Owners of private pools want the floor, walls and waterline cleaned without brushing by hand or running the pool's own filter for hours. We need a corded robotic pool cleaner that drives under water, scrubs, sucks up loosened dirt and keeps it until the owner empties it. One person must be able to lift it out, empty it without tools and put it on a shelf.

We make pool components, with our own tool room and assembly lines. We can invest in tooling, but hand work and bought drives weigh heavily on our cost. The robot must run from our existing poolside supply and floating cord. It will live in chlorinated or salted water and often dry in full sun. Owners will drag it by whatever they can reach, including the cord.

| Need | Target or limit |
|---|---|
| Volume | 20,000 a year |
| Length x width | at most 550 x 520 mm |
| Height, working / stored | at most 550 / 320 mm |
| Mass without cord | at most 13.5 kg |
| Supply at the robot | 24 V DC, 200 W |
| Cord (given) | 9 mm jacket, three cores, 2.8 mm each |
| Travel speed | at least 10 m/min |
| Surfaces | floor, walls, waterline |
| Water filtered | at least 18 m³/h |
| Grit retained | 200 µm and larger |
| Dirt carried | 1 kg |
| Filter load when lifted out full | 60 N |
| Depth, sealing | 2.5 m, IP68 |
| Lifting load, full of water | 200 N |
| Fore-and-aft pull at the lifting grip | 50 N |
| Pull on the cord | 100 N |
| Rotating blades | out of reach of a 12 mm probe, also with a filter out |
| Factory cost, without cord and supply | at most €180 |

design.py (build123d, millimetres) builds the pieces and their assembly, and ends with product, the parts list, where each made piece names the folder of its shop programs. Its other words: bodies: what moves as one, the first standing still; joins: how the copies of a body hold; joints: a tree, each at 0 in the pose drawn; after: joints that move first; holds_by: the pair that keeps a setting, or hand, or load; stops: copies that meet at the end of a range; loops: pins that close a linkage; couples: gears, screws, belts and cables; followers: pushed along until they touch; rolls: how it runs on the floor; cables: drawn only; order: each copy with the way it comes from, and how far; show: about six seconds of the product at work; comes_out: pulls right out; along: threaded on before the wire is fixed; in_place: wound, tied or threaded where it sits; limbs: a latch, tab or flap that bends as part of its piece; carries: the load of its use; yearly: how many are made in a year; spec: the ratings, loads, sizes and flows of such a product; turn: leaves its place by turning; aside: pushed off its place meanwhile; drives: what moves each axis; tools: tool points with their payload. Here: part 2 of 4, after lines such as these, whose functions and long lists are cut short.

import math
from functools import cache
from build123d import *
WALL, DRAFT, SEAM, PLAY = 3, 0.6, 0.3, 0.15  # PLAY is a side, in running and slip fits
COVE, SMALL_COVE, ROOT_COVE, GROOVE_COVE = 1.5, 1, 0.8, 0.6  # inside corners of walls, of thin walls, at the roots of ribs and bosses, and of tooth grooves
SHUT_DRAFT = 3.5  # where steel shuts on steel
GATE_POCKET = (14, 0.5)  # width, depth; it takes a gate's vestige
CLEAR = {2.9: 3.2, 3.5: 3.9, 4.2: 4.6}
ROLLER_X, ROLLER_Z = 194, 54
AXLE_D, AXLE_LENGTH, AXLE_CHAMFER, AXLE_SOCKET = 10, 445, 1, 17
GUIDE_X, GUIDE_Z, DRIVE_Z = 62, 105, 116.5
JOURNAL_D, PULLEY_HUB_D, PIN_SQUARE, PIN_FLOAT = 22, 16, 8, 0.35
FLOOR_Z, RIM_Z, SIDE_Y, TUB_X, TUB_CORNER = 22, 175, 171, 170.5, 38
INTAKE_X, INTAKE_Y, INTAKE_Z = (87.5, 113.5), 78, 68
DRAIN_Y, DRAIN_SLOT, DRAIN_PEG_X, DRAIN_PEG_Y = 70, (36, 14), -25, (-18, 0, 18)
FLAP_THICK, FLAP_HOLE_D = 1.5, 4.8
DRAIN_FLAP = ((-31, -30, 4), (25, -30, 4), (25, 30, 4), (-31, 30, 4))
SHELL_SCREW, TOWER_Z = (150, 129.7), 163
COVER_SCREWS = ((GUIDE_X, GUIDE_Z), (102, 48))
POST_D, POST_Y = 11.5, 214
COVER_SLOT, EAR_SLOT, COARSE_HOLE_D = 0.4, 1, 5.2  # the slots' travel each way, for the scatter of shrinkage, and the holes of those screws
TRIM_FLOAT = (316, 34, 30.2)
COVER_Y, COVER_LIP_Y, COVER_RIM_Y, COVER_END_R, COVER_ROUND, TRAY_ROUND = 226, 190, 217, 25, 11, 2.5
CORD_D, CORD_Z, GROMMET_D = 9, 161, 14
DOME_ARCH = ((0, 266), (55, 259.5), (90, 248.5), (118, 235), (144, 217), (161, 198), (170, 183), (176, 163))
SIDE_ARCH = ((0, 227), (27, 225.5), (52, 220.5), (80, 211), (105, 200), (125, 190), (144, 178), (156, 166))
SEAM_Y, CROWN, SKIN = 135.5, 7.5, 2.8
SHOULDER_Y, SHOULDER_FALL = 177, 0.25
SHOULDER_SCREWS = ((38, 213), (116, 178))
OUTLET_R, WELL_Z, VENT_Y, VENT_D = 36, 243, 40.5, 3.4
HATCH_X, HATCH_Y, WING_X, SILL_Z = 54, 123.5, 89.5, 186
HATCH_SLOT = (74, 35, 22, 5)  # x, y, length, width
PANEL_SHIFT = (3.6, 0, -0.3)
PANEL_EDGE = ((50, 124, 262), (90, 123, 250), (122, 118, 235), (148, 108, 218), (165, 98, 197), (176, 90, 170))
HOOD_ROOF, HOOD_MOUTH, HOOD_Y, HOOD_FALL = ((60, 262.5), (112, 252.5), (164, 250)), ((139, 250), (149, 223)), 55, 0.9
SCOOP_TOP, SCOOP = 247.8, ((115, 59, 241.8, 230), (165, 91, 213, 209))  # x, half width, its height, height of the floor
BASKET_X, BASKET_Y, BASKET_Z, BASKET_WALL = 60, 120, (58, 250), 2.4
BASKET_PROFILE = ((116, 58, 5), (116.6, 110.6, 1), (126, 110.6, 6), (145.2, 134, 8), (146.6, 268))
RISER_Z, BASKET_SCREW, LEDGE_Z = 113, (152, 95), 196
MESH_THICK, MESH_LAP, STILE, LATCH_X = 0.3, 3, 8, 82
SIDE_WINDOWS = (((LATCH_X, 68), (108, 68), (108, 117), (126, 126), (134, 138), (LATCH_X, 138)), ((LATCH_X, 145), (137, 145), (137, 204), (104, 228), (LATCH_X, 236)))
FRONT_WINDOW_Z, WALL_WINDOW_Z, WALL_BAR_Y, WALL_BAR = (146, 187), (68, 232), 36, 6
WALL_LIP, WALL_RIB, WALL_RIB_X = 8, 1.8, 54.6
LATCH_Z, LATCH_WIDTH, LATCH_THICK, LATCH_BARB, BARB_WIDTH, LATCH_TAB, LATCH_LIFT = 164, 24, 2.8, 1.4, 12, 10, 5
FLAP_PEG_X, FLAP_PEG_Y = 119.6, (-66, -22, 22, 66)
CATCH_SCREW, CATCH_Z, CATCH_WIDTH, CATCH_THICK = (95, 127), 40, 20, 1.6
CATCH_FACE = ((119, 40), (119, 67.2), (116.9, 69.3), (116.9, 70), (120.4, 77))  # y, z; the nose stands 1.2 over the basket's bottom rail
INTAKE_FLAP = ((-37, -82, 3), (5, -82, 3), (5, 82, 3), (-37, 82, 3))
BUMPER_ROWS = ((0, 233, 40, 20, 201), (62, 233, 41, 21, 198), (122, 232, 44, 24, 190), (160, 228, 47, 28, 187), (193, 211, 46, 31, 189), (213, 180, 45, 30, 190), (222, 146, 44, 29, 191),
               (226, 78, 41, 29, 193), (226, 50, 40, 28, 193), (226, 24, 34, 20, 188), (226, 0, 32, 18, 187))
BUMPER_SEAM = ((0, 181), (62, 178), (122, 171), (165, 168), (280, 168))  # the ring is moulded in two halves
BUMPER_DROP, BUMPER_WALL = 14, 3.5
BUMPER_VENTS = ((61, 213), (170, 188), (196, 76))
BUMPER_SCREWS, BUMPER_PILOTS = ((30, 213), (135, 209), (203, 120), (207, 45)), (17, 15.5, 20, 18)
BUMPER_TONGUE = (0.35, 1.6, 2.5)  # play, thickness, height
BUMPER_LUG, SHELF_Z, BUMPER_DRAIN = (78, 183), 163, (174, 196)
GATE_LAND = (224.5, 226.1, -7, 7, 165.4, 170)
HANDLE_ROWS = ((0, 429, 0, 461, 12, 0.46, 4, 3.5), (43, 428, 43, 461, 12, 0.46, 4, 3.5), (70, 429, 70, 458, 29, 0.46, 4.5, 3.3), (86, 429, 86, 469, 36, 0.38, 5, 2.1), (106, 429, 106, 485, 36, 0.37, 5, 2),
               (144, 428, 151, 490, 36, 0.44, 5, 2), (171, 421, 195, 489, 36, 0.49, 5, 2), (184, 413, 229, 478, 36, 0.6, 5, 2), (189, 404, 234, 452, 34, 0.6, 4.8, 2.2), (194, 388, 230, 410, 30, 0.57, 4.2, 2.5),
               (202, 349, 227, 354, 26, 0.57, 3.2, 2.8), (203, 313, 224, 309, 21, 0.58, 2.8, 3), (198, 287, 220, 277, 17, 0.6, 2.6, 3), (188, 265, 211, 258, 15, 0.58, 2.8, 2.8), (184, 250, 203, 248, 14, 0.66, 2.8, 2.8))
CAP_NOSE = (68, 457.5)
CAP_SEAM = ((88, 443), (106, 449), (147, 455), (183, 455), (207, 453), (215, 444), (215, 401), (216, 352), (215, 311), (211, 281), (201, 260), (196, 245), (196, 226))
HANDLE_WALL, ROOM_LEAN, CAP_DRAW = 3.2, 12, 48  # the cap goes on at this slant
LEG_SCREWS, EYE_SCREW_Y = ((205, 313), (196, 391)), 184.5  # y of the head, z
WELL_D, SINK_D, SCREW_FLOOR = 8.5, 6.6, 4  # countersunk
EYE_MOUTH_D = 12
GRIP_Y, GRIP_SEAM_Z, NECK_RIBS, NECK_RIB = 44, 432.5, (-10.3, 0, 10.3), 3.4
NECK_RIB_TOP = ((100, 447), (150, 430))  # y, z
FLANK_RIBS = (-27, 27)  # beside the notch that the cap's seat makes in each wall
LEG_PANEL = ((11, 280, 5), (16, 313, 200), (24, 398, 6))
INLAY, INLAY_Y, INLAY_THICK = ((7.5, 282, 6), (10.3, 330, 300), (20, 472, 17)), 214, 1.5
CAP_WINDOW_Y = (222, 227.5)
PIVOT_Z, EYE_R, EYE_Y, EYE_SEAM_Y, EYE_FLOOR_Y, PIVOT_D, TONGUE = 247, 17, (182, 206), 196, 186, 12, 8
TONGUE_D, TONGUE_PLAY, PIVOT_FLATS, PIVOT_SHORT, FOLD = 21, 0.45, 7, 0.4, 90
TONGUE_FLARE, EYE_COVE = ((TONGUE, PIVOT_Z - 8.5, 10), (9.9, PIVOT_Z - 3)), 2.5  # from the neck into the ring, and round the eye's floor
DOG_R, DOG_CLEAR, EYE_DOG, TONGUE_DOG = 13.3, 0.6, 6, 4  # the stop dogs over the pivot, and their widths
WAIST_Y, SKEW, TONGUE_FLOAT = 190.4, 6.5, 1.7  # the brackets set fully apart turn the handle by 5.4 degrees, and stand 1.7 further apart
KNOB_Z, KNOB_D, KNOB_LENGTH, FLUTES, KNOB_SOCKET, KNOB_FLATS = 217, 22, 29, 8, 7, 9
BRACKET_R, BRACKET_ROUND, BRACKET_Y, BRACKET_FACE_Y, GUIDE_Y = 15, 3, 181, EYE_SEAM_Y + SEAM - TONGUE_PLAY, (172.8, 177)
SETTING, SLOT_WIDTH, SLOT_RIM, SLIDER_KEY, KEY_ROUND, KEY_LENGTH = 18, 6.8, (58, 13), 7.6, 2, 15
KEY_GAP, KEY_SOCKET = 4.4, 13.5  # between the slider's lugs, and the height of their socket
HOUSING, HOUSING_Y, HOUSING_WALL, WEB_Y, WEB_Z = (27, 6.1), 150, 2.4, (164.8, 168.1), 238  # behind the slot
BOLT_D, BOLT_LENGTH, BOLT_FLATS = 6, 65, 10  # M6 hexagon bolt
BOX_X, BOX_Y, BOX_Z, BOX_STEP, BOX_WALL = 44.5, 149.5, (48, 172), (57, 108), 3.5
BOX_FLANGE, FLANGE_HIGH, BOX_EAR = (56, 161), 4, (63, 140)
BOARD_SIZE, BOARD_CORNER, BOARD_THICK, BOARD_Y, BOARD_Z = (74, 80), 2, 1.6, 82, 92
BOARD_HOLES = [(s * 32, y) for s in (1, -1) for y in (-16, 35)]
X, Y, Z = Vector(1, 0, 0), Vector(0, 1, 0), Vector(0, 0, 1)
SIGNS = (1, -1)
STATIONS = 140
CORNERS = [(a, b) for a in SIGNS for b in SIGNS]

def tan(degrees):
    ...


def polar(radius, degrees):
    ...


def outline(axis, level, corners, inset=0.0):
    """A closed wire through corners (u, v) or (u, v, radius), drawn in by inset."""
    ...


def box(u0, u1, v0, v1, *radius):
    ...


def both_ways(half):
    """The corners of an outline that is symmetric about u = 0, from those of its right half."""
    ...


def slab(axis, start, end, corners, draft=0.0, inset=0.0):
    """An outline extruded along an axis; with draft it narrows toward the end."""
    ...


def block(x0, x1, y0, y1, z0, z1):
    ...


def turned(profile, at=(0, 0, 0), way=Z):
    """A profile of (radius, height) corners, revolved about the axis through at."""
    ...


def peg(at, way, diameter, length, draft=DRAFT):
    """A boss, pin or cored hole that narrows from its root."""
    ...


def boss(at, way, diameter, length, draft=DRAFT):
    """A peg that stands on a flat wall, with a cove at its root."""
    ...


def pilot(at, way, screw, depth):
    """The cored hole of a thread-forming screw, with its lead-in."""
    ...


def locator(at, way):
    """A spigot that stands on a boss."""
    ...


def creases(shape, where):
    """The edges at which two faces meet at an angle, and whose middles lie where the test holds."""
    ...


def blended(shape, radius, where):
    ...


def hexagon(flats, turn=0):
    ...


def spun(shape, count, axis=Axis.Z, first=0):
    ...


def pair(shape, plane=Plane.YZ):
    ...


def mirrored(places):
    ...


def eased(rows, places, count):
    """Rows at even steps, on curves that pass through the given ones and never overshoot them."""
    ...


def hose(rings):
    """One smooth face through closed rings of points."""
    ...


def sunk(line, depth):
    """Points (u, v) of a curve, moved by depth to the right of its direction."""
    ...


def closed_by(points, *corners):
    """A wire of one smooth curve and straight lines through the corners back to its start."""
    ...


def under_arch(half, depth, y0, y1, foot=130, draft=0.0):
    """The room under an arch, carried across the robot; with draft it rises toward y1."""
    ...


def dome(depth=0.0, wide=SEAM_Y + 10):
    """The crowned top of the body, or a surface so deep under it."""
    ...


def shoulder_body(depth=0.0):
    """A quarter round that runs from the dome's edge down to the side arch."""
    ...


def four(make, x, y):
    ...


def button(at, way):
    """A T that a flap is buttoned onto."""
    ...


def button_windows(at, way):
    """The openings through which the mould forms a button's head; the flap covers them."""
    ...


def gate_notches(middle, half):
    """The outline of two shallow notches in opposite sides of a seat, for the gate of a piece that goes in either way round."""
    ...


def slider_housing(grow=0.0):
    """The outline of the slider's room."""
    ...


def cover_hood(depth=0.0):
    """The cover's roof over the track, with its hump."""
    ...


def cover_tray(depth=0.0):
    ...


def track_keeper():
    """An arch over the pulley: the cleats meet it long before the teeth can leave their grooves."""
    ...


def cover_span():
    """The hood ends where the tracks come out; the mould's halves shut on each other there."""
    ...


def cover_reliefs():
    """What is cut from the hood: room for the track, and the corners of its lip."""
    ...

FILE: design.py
def make_side_cover():
    inside = COVER_Y - WALL
    screws = mirrored(COVER_SCREWS)
    cord_way = lambda r: peg((0, COVER_Y + 1, CORD_Z + 2.5), -Y, 2 * r, 42, 0.6 if r < 9 else 0.7)
    with BuildPart() as cover:
        add(cover_hood() & cover_span())
        add(cover_tray())
        add(((cover_hood(WALL) & cover_span()) + cover_tray(WALL) + block(-ROLLER_X, ROLLER_X, COVER_RIM_Y - 1, inside, ROLLER_Z, ROLLER_Z + 30)) - cord_way(10.8), mode=Mode.SUBTRACT)
        add([*cover_reliefs(), cord_way(8)], mode=Mode.SUBTRACT)
        add([boss((x, inside, z), -Y, 15, inside - POST_Y) for x, z in screws] + [locator((s * GUIDE_X, POST_Y, GUIDE_Z), -Y) for s in SIGNS] + [track_keeper()])
        add([boss((s * ROLLER_X, inside, ROLLER_Z), -Y, 17, AXLE_SOCKET) for s in SIGNS] + [boss((0, inside, DRIVE_Z), -Y, PULLEY_HUB_D + 5.6, 9)])
        add([slab("y", inside + 1, COVER_RIM_Y + 0.5, corners, DRAFT) for corners in (box(-ROLLER_X + 10, ROLLER_X - 10, 59, 61), *(box(x - 1, x + 1, 31, top) for x, top in ((-150, 92), (-40, 146), (40, 146), (150, 92))))])
        add([peg((x, COVER_Y + 1, z), -Y, 10.2, COVER_Y - POST_Y - 2) for x, z in screws] + [peg((x, POST_Y + WALL + 1, z), -Y, COARSE_HOLE_D, 7) for x, z in screws], mode=Mode.SUBTRACT)
        for at, d, deep in (*(((s * ROLLER_X, ROLLER_Z), AXLE_D + PLAY, AXLE_SOCKET) for s in SIGNS), ((0, DRIVE_Z), PULLEY_HUB_D + 2 * PLAY, 9)):
            add(turned([(0, 0), (d / 2, 0), (d / 2 + deep * tan(0.53), deep - 0.7), (d / 2 + 0.9, deep), (0, deep)], (at[0], inside, at[1]), -Y), mode=Mode.SUBTRACT)
        fillet(creases(cover.part, lambda p: abs(p.Y - inside) < 0.01 and p.Z > DRIVE_Z and 31 < math.hypot(p.X, p.Z - DRIVE_Z) < 34), ROOT_COVE)  # round the arch
    return cover.part


def make_trim_float():
    """On two posts inside the near track, where it offsets the gearmotor; z = 0 is its inner face."""
    (long, high, thick), post = TRIM_FLOAT, COVER_SCREWS[1]
    with BuildPart() as foam:
        with BuildSketch():
            with Locations((0, post[1])):
                RectangleRounded(long, high, 8)
            with Locations(mirrored([post])):
                Circle(POST_D / 2 + PLAY, mode=Mode.SUBTRACT)
        extrude(amount=thick, taper=1)
    return foam.part


def flat_piece(corners, thick, holes=()):
    with BuildPart() as piece:
        with BuildSketch():
            add(Face(outline("z", 0, corners)))
            for at in holes:
                with Locations(at):
                    Circle(FLAP_HOLE_D / 2, mode=Mode.SUBTRACT)
        extrude(amount=thick, dir=Z)
    return piece.part


def make_drain_flap():
    """Hangs open when the robot is lifted, and is sucked shut by the pump."""
    return flat_piece(DRAIN_FLAP, FLAP_THICK, [(DRAIN_PEG_X, y) for y in DRAIN_PEG_Y])


# ---------------------------------------------------------------- top
def between_shoulders(gap):
    """All that lies within the seams of the shoulders, which lean in for draft."""
    wide = SEAM_Y + 0.6 + gap
    return slab("x", -220, 220, both_ways([(wide + 20 * tan(DRAFT), RIM_Z - 35), (wide - 150 * tan(DRAFT), RIM_Z + 135)]))


def between_rails():
    """The width of the hatches' openings; the rails' faces lean both ways from the sills, for draft."""
    lean = tan(0.53)
    waist = HATCH_Y - 60 * lean
    return slab("x", HATCH_X, 200, both_ways([(waist + 20 * lean, SILL_Z - 20), (waist, SILL_Z), (waist + 110 * lean, SILL_Z + 110)]))


def gate_pockets():
    """In the sills, under the gates of the hatches."""
    wide, deep = GATE_POCKET
    return pair(slab("z", SILL_Z - deep, SILL_Z + 1, box(SHELL_SCREW[0], 180, -wide / 2, wide / 2), -45))


def make_top_shell():
    """The bridge with the outlet well, four rails under the hatches' wings, and two sills. With the baskets out, its four screws are reached from above, and then the guard's two."""
    wide = SEAM_Y - SEAM / 2
    rail = dome(SKIN / 2) & (block(WING_X - 3, 190, HATCH_Y - 2, wide + 2, RIM_Z - 2, 290) - between_rails())
    rail = rail - dome(2 * SKIN + SEAM, wide + 15) + (peg((*SHELL_SCREW, 215), -Z, 11.4, 215 - RIM_Z, 0.53) & dome(1.5 * SKIN))
    rail -= slab("z", SILL_Z, 290, box(WING_X + 0.7, 200, 100, 160), -DRAFT) - dome(SKIN + SEAM, wide + 35)
    rib = slab("z", 280, 242, box(HATCH_X - 3, HATCH_X - 0.2, -wide + 2, wide - 2), DRAFT)  # backs the top of a basket's wall
    well = peg((0, 0, 280), -Z, 2 * OUTLET_R + 5, 280 - WELL_Z - SEAM)
    room = blended(dome(SKIN, wide + 15) - [well, *pair(rib)], COVE, lambda p: p.Z > 260 and abs(p.X) < HATCH_X - 2 and abs(p.Y) < HATCH_Y)
    with BuildPart() as shell:
        add(dome())
        add(room, mode=Mode.SUBTRACT)
        add(pair((between_rails() & block(0, WING_X + 1, -150, 150, SILL_Z, 290)) + block(WING_X, 200, -150, 150, SILL_Z, 290)), mode=Mode.SUBTRACT)
        add(gate_pockets(), mode=Mode.SUBTRACT)
        add([half for one in pair(rail) for half in pair(one, Plane.XZ)])
        add(between_shoulders(-SEAM / 2) & block(-190, 190, -150, 150, RIM_Z, 290), mode=Mode.INTERSECT)
        add([peg((0, 0, 280), -Z, 2 * OUTLET_R + 0.2, 40), *(peg((0, s * VENT_Y, 278), -Z, VENT_D, 12, 0) for s in SIGNS)], mode=Mode.SUBTRACT)
        fillet([e for e in shell.edges() if e.bounding_box().min.Z > 265 and all(abs(math.hypot(p.X, p.Y) - OUTLET_R) < 0.3 for p in (e @ 0.2, e @ 0.6))], 1.5)
        add(four(lambda x, y: peg((x, y, RIM_Z + WALL), Z, 7, 42, -0.53) + peg((x, y, RIM_Z - 1), Z, CLEAR[3.5], 5, -0.53), *SHELL_SCREW), mode=Mode.SUBTRACT)
    return shell.part


def make_shoulder():
    """Rounds the top down to the side plate, whose edge it sits on."""
    inner = SIDE_Y - 2.6
    screws = mirrored(SHOULDER_SCREWS)
    tabs = [slab("y", inner - 2, SIDE_Y, box(x - 7, x + 7, z - 7, z + 30, 5)) for x, z in screws]
    ledge = under_arch(SIDE_ARCH, -3.1, inner, SHOULDER_Y - 1.8, 120, 1.5) - (under_arch(SIDE_ARCH, -0.05, inner - 1, SHOULDER_Y + 1, 110, 1.5) - tabs)
    with BuildPart() as shoulder:
        add(shoulder_body() & block(-190, 190, SEAM_Y - 10, 190, RIM_Z + SEAM, 290) - between_shoulders(SEAM / 2))
        add(shoulder_body(SKIN), mode=Mode.SUBTRACT)
        add(under_arch(SIDE_ARCH, -0.5, inner, SHOULDER_Y + 1, 100, 1.5), mode=Mode.SUBTRACT)
        add(ledge - pair(block(131, 200, 150, 190, 100, RIM_Z + SEAM)))
        add([peg((x, inner, z), -Y, 8.4, 11) for x, z in screws])
        add([pilot((x, SIDE_Y, z), -Y, 3.5, 11.6) for x, z in screws], mode=Mode.SUBTRACT)
    return shoulder.part


@cache
def hatch_top():
    """The dome with a hatch's raised panel, and the hood of its finger scoop."""
    ramp = Vector(0, 3, -2)
    edge = [Vector(p) + ramp * (p[2] - 150) / 2 for p in PANEL_EDGE]
    outside = Solid.extrude(Face(closed_by(edge, Vector(edge[-1].X, 400, 150), Vector(edge[0].X, 400, 150))), ramp * -55)
    front = slab("y", -150, 150, [(40, 150), (177, 150), (167.5, 205), (167.5, 290), (40, 290)])
    panel = (Pos(PANEL_SHIFT) * dome(0, SEAM_Y + 5) & front) - pair(outside, Plane.XZ)
    (x0, z0), (x1, z1) = HOOD_MOUTH
    hood = Solid.make_loft([outline("x", x, both_ways([(HOOD_Y + 38, z - 38 * HOOD_FALL), (HOOD_Y, z, 14)])) for x, z in HOOD_ROOF])
    return dome() + panel + (hood - slab("y", -150, 150, [(2 * x0 - x1, 2 * z0 - z1), (3 * x1 - 2 * x0, 3 * z1 - 2 * z0), (200, 170), (200, 290)]))


def scoop(grow=0.0):
    """The finger pocket under the hood, or, grown, the outside of its walls."""
    wires = []
    for k, (x, wide, wide_z, floor) in enumerate(SCOOP):
        x, top, half = x - grow * (1 - k), SCOOP_TOP + 0.6 * k, HOOD_Y - 2.8 + 0.7 * k
        corner = Vector(x, wide + grow, wide_z - grow / 2)
        up = [Vector(x - 1 + k, wide + grow + 1, 290)] if grow else [Vector(x, half + 2.5, top - 2.3), Vector(x, half - 3, top)]
        line = [corner, *up, *(Vector(p.X, -p.Y, p.Z) for p in [*up[::-1], corner])]
        keel = Vector(x + (up[0].X - x) * (floor - grow - corner.Z) / (up[0].Z - corner.Z), 0, floor - grow)
        wires.append(Wire([*(Edge.make_line(a, b) for a, b in zip(line, line[1:])), Edge.make_three_point_arc(line[-1], keel, corner)]))
    return Solid.make_loft(wires, ruled=True)


def hatch_slots():
    """They let the air out as the robot sinks."""
    x, y, long, across = HATCH_SLOT
    return [slab("z", 270, 252, box(x - across / 2, x + across / 2, s * y - long / 2, s * y + long / 2, across / 2 - 0.1), 1) for s in SIGNS]


def make_hatch():
    wide, inner = SEAM_Y + 5, HATCH_Y - SEAM
    plan = [(HATCH_X + SEAM, -inner), (WING_X + 0.8, -inner), (WING_X + 0.8, -wide), (190, -wide), (190, wide), (WING_X + 0.8, wide), (WING_X + 0.8, inner), (HATCH_X + SEAM, inner)]
    skirt_x, skirt_y = BASKET_PROFILE[-1][0] + 0.2, BASKET_Y + 0.2
    skirt = slab("z", LEDGE_Z + 0.3, 290, box(BASKET_X - 2, skirt_x + 1.8, -skirt_y - 1.8, skirt_y + 1.8), -0.53)
    skirt -= slab("z", LEDGE_Z, 291, box(BASKET_X - 0.4, skirt_x, -skirt_y, skirt_y), 0.53, -0.5)
    skirt -= [under_arch(DOME_ARCH, 9, -150, 150) & block(BASKET_X + 4, skirt_x - 4, -150, 150, 100, 290), block(0, BASKET_X + 4, -150, 150, 100, BASKET_Z[1] + SEAM)]
    bosses = [Pos(BASKET_SCREW[0], s * BASKET_SCREW[1]) * slab("z", LEDGE_Z, LEDGE_Z + 30, [(-4, -3.5), (3.5, -3.5, 3.4), (3.5, 3.5, 3.4), (-4, 3.5)], -0.53) for s in SIGNS]
    rib = slab("z", LEDGE_Z + 5, 240, box(skirt_x - 5.5, skirt_x - 3.7, -110, 110), -0.53)  # with the skirt, a groove for the basket's front wall
    under_scoop = blended(scoop(2.5) + [skirt, rib], ROOT_COVE, lambda p: abs(p.Y) < 1 and p.X > skirt_x - 7 and LEDGE_Z + 15 < p.Z < LEDGE_Z + 25 and p.X < skirt_x + 3)
    with BuildPart() as hatch:
        add(hatch_top() & (slab("z", SILL_Z + SEAM, 290, plan) & between_shoulders(-SEAM / 2)))
        add(Pos(-1.9, 0, -2.2) * hatch_top() - [under_scoop, *bosses], mode=Mode.SUBTRACT)
        add(blended(scoop(), COVE, lambda p: p.X < SCOOP[1][0] - 1), mode=Mode.SUBTRACT)
        add(hatch_slots(), mode=Mode.SUBTRACT)
        add([pilot((BASKET_SCREW[0], s * BASKET_SCREW[1], LEDGE_Z), Z, 3.5, 15.5) for s in SIGNS], mode=Mode.SUBTRACT)
        fillet(creases(hatch.part, lambda p: abs(p.Y) < 1 and (abs(p.X - BASKET_X) < 0.5 and p.Z > 260 or 110 < p.X < 115 and p.Z > 246)), ROOT_COVE)  # inside the rear skirt, and behind the scoop
        fillet(creases(hatch.part, lambda p: abs(p.X - skirt_x + 5.7) < 0.2 and 85 < abs(p.Y) < 108 and p.Z > LEDGE_Z + 19), ROOT_COVE)  # along the rib, beside the scoop
        fillet(creases(hatch.part, lambda p: abs(p.X - skirt_x - 2) < 0.2 and 100 < abs(p.Y) < skirt_y and p.Z > LEDGE_Z + 13), ROOT_COVE)  # along the front skirt, beside the bosses
        fillet(creases(hatch.part, lambda p: abs(abs(p.Y) - skirt_y) < 0.3 and BASKET_X + 10 < p.X < WING_X and p.Z > BASKET_Z[1]), ROOT_COVE)  # inside the side skirts
    return hatch.part


# ---------------------------------------------------------------- filter baskets
def basket_y(z, depth=0.0):
    return BASKET_Y - depth - (BASKET_Z[1] - z) * tan(DRAFT)


def basket_body(depth=0.0):
    top = BASKET_PROFILE[-1][1]
    profile = [(BASKET_X - 20, BASKET_Z[0]), *BASKET_PROFILE[:-1], (BASKET_PROFILE[-1][0], top + 10), (BASKET_X - 20, top + 10)]
    sides = slab("x", BASKET_X - 2 * depth, 200, both_ways([(basket_y(40, depth), 40), (basket_y(top + depth, depth), top + depth)]))
    return slab("y", -130, 130, profile, inset=depth) & sides


def side_mesh_corners():
    lower, upper = SIDE_WINDOWS
    return [((edge @ 0).X, (edge @ 0).Y, 2) for edge in outline("z", 0, [*lower[:4], *upper[1:]], -MESH_LAP).order_edges()]


def front_mesh_corners():
    half = basket_y(FRONT_WINDOW_Z[0]) - STILE + MESH_LAP
    return box(-half, half, FRONT_WINDOW_Z[0] - MESH_LAP, FRONT_WINDOW_Z[1] + MESH_LAP, 2)


def wall_mesh_corners():
    return both_ways([(basket_y(z) - STILE + MESH_LAP, z + s * MESH_LAP, 2) for z, s in zip(WALL_WINDOW_Z, (-1, 1))])


def make_side_mesh():
    return flat_piece(side_mesh_corners(), MESH_THICK)


def make_front_mesh():
    return flat_piece(front_mesh_corners(), MESH_THICK)


def make_wall_mesh():
    return flat_piece(wall_mesh_corners(), MESH_THICK)


def side_mesh_place(side):
    """The mesh lies flush in the wall's inner face."""
    lean = Vector(0, side * tan(DRAFT), 1).normalized()
    return Plane((0, side * basket_y(0, BASKET_WALL - MESH_THICK * (side > 0)), 0), x_dir=X, z_dir=X.cross(lean)).location


def front_mesh_place():
    (x0, z0, _), (x1, z1) = BASKET_PROFILE[-2:]
    lean = Vector(x1 - x0, 0, z1 + 10 - z0).normalized()
    out = Y.cross(lean)
    return Plane(Vector(x0, 0, z0) - lean * z0 - out * BASKET_WALL, x_dir=Y, z_dir=out).location


def wall_mesh_place():
    return Plane((BASKET_X - MESH_THICK, 0, 0), x_dir=Y, z_dir=X).location


def basket_meshes():
    return [side_mesh_place(1) * make_side_mesh(), side_mesh_place(-1) * make_side_mesh(), front_mesh_place() * make_front_mesh()]


def riser_windows():
    return [window for y in FLAP_PEG_Y for window in button_windows((FLAP_PEG_X, y, RISER_Z), Z)]


def make_basket():
    """Open toward the pump and at the top; the riser carries the intake above the dirt."""
    throat = box(*INTAKE_X, -INTAKE_Y, INTAKE_Y, 5)
    riser = slab("z", BASKET_Z[0] + 1, RISER_Z, box(INTAKE_X[0] - 2.4, INTAKE_X[1] + 4, -INTAKE_Y - 2.4, INTAKE_Y + 2.4, 7), DRAFT)
    front, (screw_x, screw_y) = BASKET_PROFILE[-2][0], BASKET_SCREW
    wide = basket_y(FRONT_WINDOW_Z[0]) - STILE
    with BuildPart() as basket:
        add(basket_body() & under_arch(DOME_ARCH, 4.5, -130, 130, foot=0))
        add(basket_body(BASKET_WALL) - (riser & block(0, INTAKE_X[1] + 2, -100, 100, 0, 200)), mode=Mode.SUBTRACT)
        add(slab("x", front - 1, screw_x + 4.5, box(-screw_y - 8, screw_y + 8, LEDGE_Z - BASKET_WALL, LEDGE_Z), 0.53, -0.06))
        add([button((FLAP_PEG_X, y, RISER_Z), Z) for y in FLAP_PEG_Y])
        add(riser_windows(), mode=Mode.SUBTRACT)
        add(slab("z", BASKET_Z[0] - 1, RISER_Z + 1, throat, DRAFT, -0.1), mode=Mode.SUBTRACT)
        add([Pos(screw_x, s * screw_y) * slab("z", LEDGE_Z - 3, LEDGE_Z + 1, [(-2, -1.9, 1.8), (6, -2.1), (6, 2.1), (-2, 1.9, 1.8)]) for s in SIGNS], mode=Mode.SUBTRACT)
        for corners in SIDE_WINDOWS:
            pane = slab("z", MESH_THICK / 2, -5, [(*c, 2) for c in corners], -2)
            add(pair(side_mesh_place(1) * pane, Plane.XZ), mode=Mode.SUBTRACT)
        add([front_mesh_place() * slab("z", MESH_THICK / 2, 5, box(*sorted((s * 3.5, s * wide)), *FRONT_WINDOW_Z, 2), -2) for s in SIGNS], mode=Mode.SUBTRACT)
        add(basket_meshes(), mode=Mode.SUBTRACT)
    return basket.part


def latch_y():
    """The inner face of a latch."""
    return basket_y(LATCH_Z + LATCH_WIDTH / 2) + 0.1


def hook_windows():
    """The openings through which the mould forms the barbs; the basket's stiles cover them."""
    y, tip, long, half = latch_y(), LATCH_X + 0.2, LATCH_X + 1.2 + BASKET_WALL - BASKET_X, BARB_WIDTH / 2 + 0.25
    ends = [outline("x", tip - far, box(y - LATCH_BARB - 0.4 - far * tan(SHUT_DRAFT), y + 0.35 + far * tan(0.53), *(LATCH_Z + s * (half + far * tan(SHUT_DRAFT)) for s in (-1, 1)))) for far in (0, long)]
    return pair(Solid.make_loft(ends, ruled=True), Plane.XZ)

def make_basket_wall():
    """Six windows. Its lip reaches into the basket all round, and under suction its ribs lie on the motor box and the top shell.
    It comes off for emptying: a finger under the tab of each latch lifts the barb from behind the stile."""
    back, (floor, top), (low, high), bar = BASKET_X - BASKET_WALL, BASKET_Z, WALL_WINDOW_Z, WALL_BAR / 2
    panes, middle = [], (low + high) / 2
    for z0, z1 in ((low, middle - bar), (middle + bar, high)):
        panes.append(box(bar - WALL_BAR_Y, WALL_BAR_Y - bar, z0, z1, 2))
        panes += [[(s * (WALL_BAR_Y + bar), z0, 2), (s * (basket_y(z0) - STILE), z0, 2), (s * (basket_y(z1) - STILE), z1, 2), (s * (WALL_BAR_Y + bar), z1, 2)] for s in SIGNS]
    lip = both_ways([(basket_y(z, BASKET_WALL + 0.1), z, 2) for z in (floor + BASKET_WALL + 0.1, top - 0.2)])
    lip = slab("x", back + 1, BASKET_X + WALL_LIP, lip, DRAFT) - slab("x", back, BASKET_X + WALL_LIP + 1, lip, -DRAFT, WALL_RIB + 0.1)
    rim, half = both_ways([(basket_y(z, 4), z, 3) for z in (low - 5, top - 1)]), WALL_RIB / 2
    ribs = [slab("x", back + 1, WALL_RIB_X, rim, DRAFT) - slab("x", back + 2, WALL_RIB_X - 1, rim, -DRAFT, WALL_RIB)]
    ribs += [slab("x", back + 1, WALL_RIB_X, corners, DRAFT) for corners in (*(box(y - half, y + half, low - 4, top - 2) for y in (WALL_BAR_Y, -WALL_BAR_Y)), box(-114, 114, middle - half, middle + half))]
    y, catch, tip, (z0, z1) = latch_y(), LATCH_X + 0.2, LATCH_X + LATCH_TAB, (LATCH_Z + s * LATCH_WIDTH / 2 for s in (-1, 1))
    latch = slab("x", back, BASKET_X, box(y - 2, y + LATCH_THICK, z0, z1)) + slab("x", BASKET_X, tip, box(y, y + LATCH_THICK, z0, z1), 0.53)
    latch += slab("z", LATCH_Z - BARB_WIDTH / 2, LATCH_Z + BARB_WIDTH / 2, [(catch, y + 1), (catch, y - LATCH_BARB), (catch + 0.8, y - LATCH_BARB), (catch + 4.5, y + 0.4), (catch + 4.5, y + 1)])
    with BuildPart() as wall:
        add(slab("x", back, BASKET_X, both_ways([(basket_y(z), z, 2) for z in (floor - 2, top)])))
        add([lip, *ribs, *pair(latch, Plane.XZ), slab("x", back + 1, BASKET_X + WALL_LIP, box(-110, 110, floor - 1.9, floor - 0.1), DRAFT)])
        add([slab("x", BASKET_X - MESH_THICK / 2, back - 1, pane, -2) for pane in panes] + hook_windows(), mode=Mode.SUBTRACT)
        add(wall_mesh_place() * make_wall_mesh(), mode=Mode.SUBTRACT)
    return wall.part


def make_basket_catch():
    """A basket weighs nothing in water. Two of these leaves hold it down with 8 N, and let go to a pull; x = 0 is the leaf's middle."""
    half, screw_y, top = CATCH_WIDTH / 2, CATCH_SCREW[1], CATCH_Z + CATCH_THICK
    root = CATCH_FACE[0][0]
    with BuildPart() as catch:
        add(slab("x", -half, half, [*CATCH_FACE, *((y + CATCH_THICK, z) for y, z in reversed(CATCH_FACE))]))
        add(slab("y", root + 1, screw_y + 5, box(-half, half, CATCH_Z, top), 0.53, -0.03))
        add(slab("z", CATCH_Z - 1, top + 1, both_ways([(1.85, screw_y - 1.9, 1.7), (2, screw_y + 6)])), mode=Mode.SUBTRACT)
    return catch.part


def make_intake_flap():
    """The flow lifts it; when the pump stops, it keeps the dirt in the basket."""
    return flat_piece(INTAKE_FLAP, FLAP_THICK, [(0, y) for y in FLAP_PEG_Y])


# ---------------------------------------------------------------- bumper
@cache
def bumper_line():
    line = both_ways(BUMPER_SEAM[::-1])[::-1]
    return eased(line, line, 41)


def bumper_level(x):
    """The height of the seam between the bumper's halves."""
    line = bumper_line()
    return next(a[1] + (b[1] - a[1]) * (x - a[0]) / (b[0] - a[0]) for a, b in zip(line, line[1:]) if b[0] >= x)


def below_bumper_seam(lift=0.0):
    points = [Vector(x, -300, z + lift) for x, z in bumper_line()]
    return Solid.extrude(Face(closed_by(points, Vector(points[-1].X, -300, 80), Vector(points[0].X, -300, 80))), (0, 600, 0))


def bumper_rim():
    """The far half of the ring's outer edge."""
    return Edge.make_spline([Vector(r[0], r[1]) for r in both_ways(BUMPER_ROWS[::-1])], tangents=[Y, -Y])


@cache
def bumper_body(depth=0.0):
    """The closed tube, or the room so deep inside it."""
    rows = both_ways(BUMPER_ROWS[::-1])
    rim = bumper_rim()
    rings = []
    for k, (_, _, width, crest, top) in enumerate(eased(rows, [r[:2] for r in rows], STATIONS + 1)):
        at, inward = rim.position_at(k / STATIONS), Z.cross(rim.tangent_at(k / STATIONS))
        rings.append([])
        for angle in range(270, 630, 12):
            across, up = polar(1, angle)
            p = at + inward * (width / 2 + (crest - width / 2) * max(up, 0) ** 4 + across * (width / 2 - depth))
            seam = bumper_level(p.X)
            rings[-1].append(p + Z * (seam + up * ((top - seam if up > 0 else BUMPER_DROP) - depth)))
    return Solid(Shell([hose(rings + [[p.rotate(Axis.Z, 180) for p in ring] for ring in rings[1:]])]))


def inside_bumper(depth, draft):
    """All that lies so far within the ring's outer edge."""
    rim, wires = bumper_rim(), []
    for z in (BUMPER_SEAM[-1][1] - 12, BUMPER_SEAM[0][1] + 6):
        inset = depth + (z - BUMPER_SEAM[2][1]) * tan(draft)
        half = [rim.position_at(k / 40) + Z.cross(rim.tangent_at(k / 40)) * inset + Z * z for k in range(40)]
        wires.append(Wire([Edge.make_spline(half + [p.rotate(Axis.Z, 180) for p in half], periodic=True, parameters=list(range(81)))]))
    return Solid.make_loft(wires, ruled=True)


def bumper_screws():
    return [Vector(a * x, b * y, bumper_level(x)) for x, y in BUMPER_SCREWS for a, b in CORNERS]


def make_upper_bumper():
    bosses = [peg(at - Z * 3, Z, 7.4, 40, -DRAFT) for at in bumper_screws()]
    with BuildPart() as top:
        add(bumper_body() - below_bumper_seam())
        add(bumper_body(BUMPER_WALL) - bosses, mode=Mode.SUBTRACT)
        add([pilot(at, Z, 3.5, BUMPER_PILOTS[k // 4]) for k, at in enumerate(bumper_screws())], mode=Mode.SUBTRACT)
        add([peg((a * x, b * y, 205), -Z, 5.4, 26) for x, y in BUMPER_VENTS for a, b in CORNERS], mode=Mode.SUBTRACT)
    return top.part


def make_lower_bumper():
    x, y = BUMPER_LUG
    lug = (block(x - 36, x + 14, SHOULDER_Y + 0.8, y + 12, 150, 200) - below_bumper_seam(-WALL)) + peg((x, y, SHELF_Z), Z, 9.4, 25, -DRAFT)
    lug += slab("z", SHELF_Z + 4, 190, box(x - 1.2, x + 1.2, y, y + 17), -DRAFT)
    cups = [peg(at - Z * 20, Z, 13.4, 24) for at in bumper_screws()]
    play, thick, high = BUMPER_TONGUE
    within = inside_bumper(BUMPER_WALL + play + thick, -0.53)
    with BuildPart() as bottom:
        add(bumper_body())
        add([one for half in pair(lug) for one in pair(half, Plane.XZ)])
        add(pair(block(*GATE_LAND)))
        add(below_bumper_seam(), mode=Mode.INTERSECT)
        add((inside_bumper(BUMPER_WALL + play, 0.53) - inside_bumper(BUMPER_WALL + play + thick + 1, 0) & below_bumper_seam(high)) - below_bumper_seam(-1))  # a tongue keeps the halves flush
        add((bumper_body(BUMPER_WALL) & within) - cups, mode=Mode.SUBTRACT)
        add([peg(at - Z * 20, Z, 7.8, 20 - WALL) for at in bumper_screws()] + [peg(at - Z * 5, Z, CLEAR[3.5], 8, 0) for at in bumper_screws()], mode=Mode.SUBTRACT)
        add(four(lambda x, y: pilot((x, y, SHELF_Z), Z, 4.2, 10.8), x, y) + four(lambda x, y: peg((x, y, 150), Z, 6, 12), *BUMPER_DRAIN), mode=Mode.SUBTRACT)  # the ring floods and drains
    return bottom.part


# ---------------------------------------------------------------- handle
OUTWARD, DOWNWARD = Vector(0, *polar(1, CAP_DRAW)), Vector(0, *polar(1, CAP_DRAW - 90))  # how the cap's mould and its slide open


@cache
def handle_stations():
    return eased(HANDLE_ROWS, [((r[0] + 2 * r[2]) / 3, (r[1] + 2 * r[3]) / 3) for r in HANDLE_ROWS], STATIONS + 1)


def handle_section(y0, z0, y1, z1, half, share, full_in, full_out, lean):
    """Points round one section; both sides lean in from the widest line."""
    deep, points = math.hypot(y1 - y0, z1 - z0), []
    for angle in range(270, 630, 10):
        across, up = polar(1, angle)
        power, reach, slope = (full_out, 1 - share, lean) if up > 0 else (full_in, share, 3)
        size = (abs(across) ** power + abs(up) ** power) ** (-1 / power)
        t = share + reach * up * size
        points.append(Vector((half - abs(t - share) * deep * tan(slope)) * across * size, y0 + (y1 - y0) * t, z0 + (z1 - z0) * t))
    return points


@cache
def handle_body(depth=0.0, first=-STATIONS, last=STATIONS, shift=0.0):
    """The handle between two stations, counted from the grip's middle toward +y, or the room so deep inside it, with its widest line shifted outward."""
    rows, rings = handle_stations(), []
    for station in range(first, last + 1):
        k = abs(station)
        y0, z0, y1, z1, half, share, *fullness = rows[k]
        before, after = rows[max(k - 2, 0)], rows[min(k + 2, STATIONS)]
        way = Vector(0, y1 - y0, z1 - z0)
        deep, way = way.length, way.normalized()
        runs = [Vector(0, after[i] - before[i], after[i + 1] - before[i + 1]) for i in (0, 2)]
        inner, outer = (depth * min(run.length / run.cross(way).length, 1.4) for run in runs)
        side = depth * math.hypot(1, 2 * (after[4] - before[4]) / (runs[0] + runs[1]).length)
        lean = 3 + bool(depth) * ROOM_LEAN * min(max(k - 62, 0) / 60, 1) ** 0.7  # the cap's core needs more draft toward the foot
        ring = handle_section(y0 + way.Y * inner, z0 + way.Z * inner, y1 - way.Y * outer, z1 - way.Z * outer, half - side, (share * deep - inner) / (deep - inner - outer) + shift, *fullness, lean)
        rings.append([Vector(p.X, math.copysign(p.Y, station), p.Z) for p in ring])
    skin = hose(rings)
    return Solid(Shell([skin, *(Face(Wire([e])) for e in skin.edges() if (e @ 0 - e @ 1).length < 0.001)]))


def cap_room():
    """Its foot runs out the way the core leaves."""
    room = handle_body(HANDLE_WALL, 19, STATIONS - 2)
    run_out = Solid.extrude(room.faces().sort_by(Axis.Z)[0], OUTWARD * -12)
    return room + run_out - Plane((0, 203, 256), z_dir=Vector(0, *polar(1, CAP_DRAW + 93))).location * block(-30, 30, -30, 30, -30, 0)


def eye():
    """The round end of a leg; its outer side is a cone"""
    y0, y1 = EYE_Y
    return turned([(0, y0 - 0.3), (EYE_R - 4.5, y0, 3), (EYE_R - 0.1, y0 + 3.5, 3), (EYE_R + 0.05, EYE_SEAM_Y + 0.1), (EYE_R - 9, y1, 6), (0, y1)], (0, 0, PIVOT_Z), Y)


def clevis():
    """The room for the bracket's tongue; its two ends stop the handle upright and folded. A dog over the pivot meets the tongue's, so that the upright stop bears as a couple."""
    floor, half = EYE_FLOOR_Y, EYE_DOG / 2
    coved = lambda pocket, radius: blended(pocket, radius, lambda p: p.Y < floor + 0.01)
    slot = coved(slab("y", floor, EYE_SEAM_Y + 4, box(-24, TONGUE, PIVOT_Z - 22, PIVOT_Z + TONGUE), -0.53, 0.03), ROOT_COVE)
    ring = coved(peg((0, floor, PIVOT_Z), Y, TONGUE_D + 2 * DOG_CLEAR, 20, -DRAFT), ROOT_COVE)
    track = coved(peg((0, floor, PIVOT_Z), Y, 2 * (EYE_R - HANDLE_WALL), 20, -DRAFT), EYE_COVE)
    dog = slab("z", PIVOT_Z, PIVOT_Z + EYE_R, both_ways([(half + 1, floor - 1), (half + 1, floor), (half, floor, ROOT_COVE), (half - 0.2, floor + 21)]))
    return slot + ring + (track - Pos(-half, 0, 0) * dog)


def cap_side(gap=0.0):
    """All that lies outside the seam between the frame and a float cap."""
    line = [Vector(-80, *p) for p in sunk(eased(CAP_SEAM, CAP_SEAM, 61), -gap)]
    y, z = CAP_NOSE[0] + gap, CAP_NOSE[1] + gap / 2
    ends = [(line[-1].Y, 0), (600, 0), (600, 800), (y - 60, 800), (y - 1, z + 4), (y, z)]
    return Solid.extrude(Face(closed_by(line, *(Vector(-80, *p) for p in ends))), (160, 0, 0))


def inlay_outline(inset=0.0):
    return slab("y", INLAY_Y, INLAY_Y + 30, both_ways(INLAY), -5, inset)


def cap_windows():
    """The inlay's bosses reach through them."""
    rims = [outline("y", y, box(-3.9, 3.9, z - 5.4, z + 5.4, 3.8)) for y, (_, z) in zip(CAP_WINDOW_Y, LEG_SCREWS)]
    return [Solid.extrude(Face(rim), DOWNWARD * 10).translate(DOWNWARD * -5) for rim in rims]


def handle_screws():
    return [Vector(0, *at) for at in (*LEG_SCREWS, (EYE_SCREW_Y, PIVOT_Z))]


def both_legs(*shapes):
    return [half for shape in shapes for half in pair(shape, Plane.XZ)]


def under_grip(gap=0.0, draft=-1):
    """The underside of the grip, which is a piece of its own."""
    return slab("z", GRIP_SEAM_Z, 420, box(-20, 20, gap - GRIP_Y - 1, GRIP_Y + 1 - gap), draft)


def neck_ribs(lift=0.0):
    """The side view of the ribs that run from the grip's walls into a float's channel."""
    (y0, z0), (y1, z1) = NECK_RIB_TOP
    return [(80, 420), (y1, 420), (y1, z1 + lift), (y0, z0 + lift), (80, z0 + lift)]


@cache
def frame_moulding():
    """A channel that opens outward, with a grip that opens downward; five ribs run through each neck, where the one turns into the other, and bridge the notch of the cap's seat."""
    pads = [peg((0, 185, z), Y, WELL_D + 4.6, y + SCREW_FLOOR - 185) for y, z in LEG_SCREWS]
    pads += [peg((0, 185, PIVOT_Z), Y, 2 * EYE_R - 2, EYE_SEAM_Y - 185 - SEAM)]  # the eye's wall runs on behind its dog
    half = NECK_RIB / 2
    ribs = [slab("z", 426, 450, box(x - half - 0.1, x + half + 0.1, 70, 160), 0.53) & slab("x", -40, 40, neck_ribs()) for x in (*NECK_RIBS, *FLANK_RIBS)]
    room = handle_body(HANDLE_WALL - 0.2, 24, STATIONS - 2, 0.1) & slab("x", -50, 50, [(CAP_SEAM[0][0] + 1.4, 200), (260, 200), (260, 500), (CAP_SEAM[0][0] - 1.6, 500)])
    room = blended(room, COVE, lambda p: p.Z > PIVOT_Z + 50) - [*pads, *ribs]
    pivot = peg((0, EYE_FLOOR_Y - 1, PIVOT_Z), Y, PIVOT_D, EYE_SEAM_Y - EYE_FLOOR_Y + 1 - PIVOT_SHORT)
    panel = (Pos(0, -0.9, 0) * handle_body(0, 78, STATIONS - 4)) & slab("y", 180, 211, both_ways(LEG_PANEL))
    coved = lambda pocket: blended(pocket, SMALL_COVE, lambda p: p.Z > 438.5)
    grip = both_legs(*(coved(slab("z", 424, 457.5, box(-8.8, 8.8, y0, y1, 2), 1)) for y0, y1 in ((1, GRIP_Y / 2 - 1), (GRIP_Y / 2 + 1, GRIP_Y))))
    inner, outer = NECK_RIBS[-1] - half + 0.2, NECK_RIBS[-1] + half - 0.2
    cells = [box(half - 0.2, inner, GRIP_Y + 2.6, 84, 2), [(outer, 52, 1.5), (22.5, 67), (29, 78), (30.5, 84, 2), (outer, 84, 2)]]
    roof = slab("x", -40, 40, [(40, 420), (86, 420), (86, 440), (67, 454), (40, 458)])
    grip += both_legs(*(one for cell in cells for one in pair(coved(slab("z", 424, 458, cell, 0.6) & roof))))
    with BuildPart() as frame:
        add(handle_body())
        add(both_legs(eye()))
        add(both_legs(cap_side() - ribs), mode=Mode.SUBTRACT)
        add(both_legs(panel - cap_side(-2)))
        add([*both_legs(room), *grip, under_grip()], mode=Mode.SUBTRACT)
        add(slab("z", GRIP_SEAM_Z, 420, gate_notches(0, GRIP_Y + 1), -1), mode=Mode.SUBTRACT)
        add(both_legs(clevis()), mode=Mode.SUBTRACT)
        add(both_legs(pivot))
        add(both_legs(Pos(0, 0, PIVOT_Z) * slab("y", EYE_SEAM_Y, EYE_SCREW_Y + SCREW_FLOOR, hexagon(PIVOT_FLATS), DRAFT)), mode=Mode.SUBTRACT)
        add(both_legs(*(peg(at + Y * (SCREW_FLOOR + 0.5), -Y, CLEAR[3.5], SCREW_FLOOR + 0.5, 0) for at in handle_screws())), mode=Mode.SUBTRACT)
        fillet(creases(frame.part, lambda p: 86 < abs(p.Y) < 150 and abs(p.X) < FLANK_RIBS[1] - 1 and 428 < p.Z < 434), ROOT_COVE)  # at the feet of the necks' ribs
    return frame.part


def make_handle_frame():
    """The screw wells of the two legs face each other, so they are drilled and countersunk after moulding."""
    r, sink = WELL_D / 2, SINK_D / 2
    well = [(0, -12), (r, -12), (r, (sink - r) * tan(31)), (sink, 0), (0, sink)]
    with BuildPart() as frame:
        add(frame_moulding())
        add(both_legs(*(turned(well, at, Y) for at in handle_screws())), mode=Mode.SUBTRACT)
        add(both_legs(peg((0, EYE_Y[0] - 1, PIVOT_Z), Y, EYE_MOUTH_D + 2, 3, 45)), mode=Mode.SUBTRACT)
    return frame.part


def make_grip_insert():
    """Closes the grip to a box, with a round face for the fingers; four ribs locate it in the pockets."""
    with BuildPart() as insert:
        add(handle_body(0, -20, 20) & under_grip(PLAY, 1))
        add([slab("z", GRIP_SEAM_Z - 0.5, GRIP_SEAM_Z + 3, box(-8.45, 8.45, y - 0.9, y + 0.9), 1) for y in (-40, -11, 11, 40)])
    return insert.part


def make_pivot_plug():
    """Its hexagon enters the hollow pivot and takes the screw's torque; its flange keeps the bracket on. z = 0 is the pivot's end."""
    neck, flange, shank = PIVOT_D / 2 - 0.2, PIVOT_SHORT + SEAM, hexagon(PIVOT_FLATS - 0.15)
    with BuildPart() as plug:
        add(turned([(0, 0), (neck, 0), (neck, flange), (9.2, flange), (9.15, flange + 1.8), (3.6, flange + 1.8), (3.4, 4.6), (0, 4.6)]))
        add([slab("z", 0, -6.4, shank, DRAFT), slab("z", -6.4, -7, shank, 35, 6.4 * tan(DRAFT))])
        add([pilot((0, 0, -7), Z, 3.5, 12)], mode=Mode.SUBTRACT)
    return plug.part


def make_float_cap():
    over_plug = turned([(0, EYE_SEAM_Y - 1), (EYE_R - 1.9, EYE_SEAM_Y - 1), (EYE_R - 12, EYE_Y[1] - 3), (0, EYE_Y[1] - 3)], (0, 0, PIVOT_Z), Y)
    (half, foot, round_), y = INLAY[0], INLAY_Y + 4.4
    run_out = Solid.extrude(Face(outline("y", y, box(-half - 0.3, half + 0.3, foot - 0.4, foot + 20, round_))), DOWNWARD * 8)
    with BuildPart() as cap:
        add((handle_body() + eye()) & cap_side(SEAM))
        add(cap_room() + over_plug, mode=Mode.SUBTRACT)
        add(inlay_outline() + run_out - Pos(0, -INLAY_THICK, 0) * handle_body(0, 56), mode=Mode.SUBTRACT)
        add(cap_windows(), mode=Mode.SUBTRACT)
    return cap.part


def make_leg_inlay():
    """Its two bosses take the leg's screws, and clamp the cap to the frame."""
    skin = handle_body(0, 56)
    ends = [at + Y * SCREW_FLOOR for at in handle_screws()[:2]]
    bosses = [peg(at, Y, 7, 35, -0.53) for at in ends]
    with BuildPart() as inlay:
        add(skin & inlay_outline(0.2))
        add(block(-20, 20, INLAY_Y, INLAY_Y + 30, inlay.part.bounding_box().max.Z - GATE_POCKET[1], 490), mode=Mode.SUBTRACT)  # a flat on the tip, for the gate
        add(Pos(0, -INLAY_THICK, 0) * skin - bosses, mode=Mode.SUBTRACT)
        add([peg(at, Y, 7, INLAY_Y - at.Y, -0.53) for at in ends])
        add([pilot(at, Y, 3.5, y + 0.5 - at.Y) for at, y in zip(ends, CAP_WINDOW_Y)], mode=Mode.SUBTRACT)
    return inlay.part


def make_float_core():
    with BuildPart() as core:
        add(handle_body(HANDLE_WALL + 0.2, 31, 80, 0.04))
        add([slab("x", 0, s * 40, neck_ribs(SEAM), -1.5) for s in SIGNS], mode=Mode.SUBTRACT)
    return core.part


def handle_bracket(front):
    """Carries the pivot 30 above the knob; it is cut low at the rear, where the leg folds over it. A closed socket takes the slider's lugs right up to the slot.
    The tongue's bore and neck fall away from a waist, and its faces from an upright ridge, so that the handle can stand askew."""
    r, back, bore = BRACKET_R, EYE_FLOOR_Y + TONGUE_PLAY, PIVOT_D / 2 + PLAY
    a, b, floor = r - 2.8, TONGUE - 2.8, BRACKET_FACE_Y - 3.8
    hollow = [(-a, KNOB_Z - a, 12), (a, KNOB_Z - a, 12), (a, KNOB_Z + 14.6, 1), (b, KNOB_Z + 10.2), (b, PIVOT_Z - 4), (-b, PIVOT_Z - 4), (-b, KNOB_Z + 10), (-a, KNOB_Z + 10, 6)]
    socket = box(-SLIDER_KEY - 0.05, SLIDER_KEY + 0.05, KNOB_Z - SLOT_WIDTH / 2 + 0.1, KNOB_Z + SLOT_WIDTH / 2 - 0.1, KEY_ROUND)
    tongue = [peg((0, WAIST_Y, PIVOT_Z), Y * (y - WAIST_Y), TONGUE_D, abs(y - WAIST_Y)) + slab("y", WAIST_Y, y, both_ways([(TONGUE, KNOB_Z), *TONGUE_FLARE]), SKEW) for y in (back, front)]
    swept = turned([(0, back), (DOG_R - 0.05, back, EYE_COVE), (DOG_R, WAIST_Y), (DOG_R - 0.1, front), (0, front)], (0, 0, PIVOT_Z), Y)
    tongue += [swept & slab("y", WAIST_Y, y, box(0, TONGUE_DOG, PIVOT_Z, PIVOT_Z + r), SKEW) for y in (back, front)]
    ridged = slab("z", KNOB_Z - 1, PIVOT_Z + r, both_ways([(0, back + 0.02), (r, back + r * tan(SKEW)), (r, front - r * tan(SKEW)), (0, front - 0.02)]))
    flank = [(bore + abs(y - WAIST_Y) * tan(SKEW), y) for y in (back - 1, WAIST_Y, front + 1)]
    with BuildPart() as bracket:
        add(slab("y", BRACKET_Y, BRACKET_FACE_Y, box(-r, r, KNOB_Z - r, PIVOT_Z + r, r - 0.1), DRAFT))
        fillet(bracket.faces().sort_by(Axis.Y)[-1].edges(), BRACKET_ROUND)
        add(slab("y", BRACKET_Y, BRACKET_FACE_Y, [(-r - 2, KNOB_Z - r - 2), (r + 2, KNOB_Z - r - 2), (r + 2, PIVOT_Z - 14), (0, PIVOT_Z - 14), (0, KNOB_Z + r - 2), (-r - 2, KNOB_Z + r - 3)], DRAFT), mode=Mode.INTERSECT)
        add(peg((0, 200, PIVOT_Z), -Y, 2 * EYE_R + 2.4, 22), mode=Mode.SUBTRACT)
        add([half & ridged for half in tongue])
        add(slab("y", BRACKET_Y - 1, floor, hollow, 1) - peg((0, BRACKET_FACE_Y, PIVOT_Z), -Y, TONGUE_D - 0.6, 20), mode=Mode.SUBTRACT)
        add(slab("y", GUIDE_Y[1], floor + 1, box(-SLIDER_KEY - 2.7, SLIDER_KEY + 2.7, KNOB_Z - KEY_SOCKET / 2, KNOB_Z + KEY_SOCKET / 2, 5), -0.53))
        add(slab("y", BRACKET_Y + 0.5, floor + 1, box(-a - 1, a + 1, KNOB_Z - 1.2, KNOB_Z + 1.2), -0.53))
        add([slab("y", floor, GUIDE_Y[1] - 1, socket, -0.53, 0.14), peg((0, floor - 1, KNOB_Z), Y, BOLT_D + 0.3, 6, -0.53)], mode=Mode.SUBTRACT)
        add(turned([(0, back - 1), *flank, (0, front + 1)], (0, 0, PIVOT_Z), Y), mode=Mode.SUBTRACT)
    return bracket.part


def make_far_bracket():
    """Its tongue locates the handle across the robot."""
    with BuildPart() as bracket:
        add(handle_bracket(BRACKET_FACE_Y))
    return bracket.part


def make_near_bracket():
    """Its tongue is thinner, and floats along the pivot."""
    with BuildPart() as bracket:
        add(handle_bracket(BRACKET_FACE_Y - TONGUE_FLOAT))
        mirror(about=Plane.XZ, mode=Mode.REPLACE)
    return bracket.part


def slider_insert():
    return Plane((0, 0, -WALL), x_dir=X, z_dir=-Z).location * make_nut()


def make_slider():
    """Behind the side plate: moulded over the nut; its two lugs close round the bolt, reach through the slot and keep the bracket upright."""
    with BuildPart() as slider:
        add(slab("z", 0, -WALL - 6.2, box(-8.6, 8.6, -6, 6, 2), 0.53))
        add(pair(slab("z", 0, KEY_LENGTH, [(KEY_GAP / 2, -3.25), (SLIDER_KEY, -3.25, KEY_ROUND), (SLIDER_KEY, 3.25, KEY_ROUND), (KEY_GAP / 2, 3.25)], 0.53)))
        add([slider_insert(), peg((0, 0, -WALL - 1), Z, BOLT_D + 0.2, WALL + KEY_LENGTH + 2, -0.53), peg((0, 0, -WALL - 7), Z, 8, 6, 0)], mode=Mode.SUBTRACT)
    return slider.part


def make_slot_guide():
    with BuildPart() as guide:
        with BuildSketch():
            RectangleRounded(SLOT_RIM[0] - 0.2, SLOT_RIM[1] - 0.2, SLOT_RIM[1] / 2 - 0.15)
            RectangleRounded(2 * (SETTING + SLIDER_KEY), SLOT_WIDTH, KEY_ROUND, mode=Mode.SUBTRACT)
        extrude(amount=GUIDE_Y[1] - GUIDE_Y[0], taper=DRAFT)
    return guide.part


def make_slot_back():
    """Shuts the slider in, and keeps the pump from drawing through the slot; cemented on."""
    with BuildPart() as back:
        add(slab("y", HOUSING_Y, HOUSING_Y - HOUSING_WALL, slider_housing(HOUSING_WALL), 1))
        add(slab("y", HOUSING_Y, HOUSING_Y + 1.5, slider_housing(), 8) - slab("y", HOUSING_Y, HOUSING_Y + 2, slider_housing(-1.6), -2))
    return back.part


def knob_insert():
    return Pos(0, 0, KNOB_LENGTH - KNOB_SOCKET) * make_knob_bolt()


def make_knob():
    """Moulded over the bolt's head; z = 0 bears on the bracket."""
    r, floor = KNOB_D / 2, KNOB_LENGTH - KNOB_SOCKET
    with BuildPart() as knob:
        add(turned([(0, 0), (r, 0), (r - 0.3, KNOB_LENGTH, 3), (0, KNOB_LENGTH)]))
        add(spun(peg((r + 1.9, 0, -1), Z, 5.6, KNOB_LENGTH + 2, -DRAFT), FLUTES, first=180 / FLUTES), mode=Mode.SUBTRACT)
        add(turned([(5.2, -1), (8.8, -1), (8.45, floor + 3.5), (7.05, floor + 3.5), (6.95, floor - 2.5), (5.5, floor - 2.5)]), mode=Mode.SUBTRACT)
        add([knob_insert(), slab("z", KNOB_LENGTH + 1, floor + 3, hexagon(KNOB_FLATS), DRAFT)], mode=Mode.SUBTRACT)
    return knob.part


# ---------------------------------------------------------------- sealed motor unit
def box_body(depth=0.0):
    low, high = BOX_Z
    step = slab("x", -60, 60, [(BOX_STEP[0] + 0.7, BOX_STEP[1], 4), (200, BOX_STEP[1]), (200, high + 5), (BOX_STEP[0], high + 5)], inset=-depth)
    return blended(slab("z", high - depth, low - depth, box(-BOX_X, BOX_X, -BOX_Y, BOX_Y, 10), -DRAFT, depth) - step, COVE + BOX_WALL - depth, lambda p: p.Z > low + 1)


def flange_outline():
    return box(-BOX_FLANGE[0], BOX_FLANGE[0], -BOX_FLANGE[1], BOX_FLANGE[1], 14)


def board_screws():
    return [(x, BOARD_Y + y) for x, y in BOARD_HOLES]


def backing_rib():
    """On the side of the box, with coves at its root; a basket's wall lies on it under suction."""
    (low, high), sections = BOX_Z, []
    for z in (low + 1, high - 2):
        lean, wall = (z - low - 1) * tan(0.53), BOX_X + (high - z) * tan(DRAFT) - 0.02
        half, foot = 1.9 - lean, 2.1 - lean + ROOT_COVE
        side = [(foot, wall - 2), (foot, wall), (half, wall, ROOT_COVE), (half, WALL_RIB_X - SEAM - lean)]
        sections.append(outline("z", z, [(x, WALL_BAR_Y + y, *r) for y, x, *r in both_ways(side)]))
    return Solid.make_loft(sections, ruled=True)
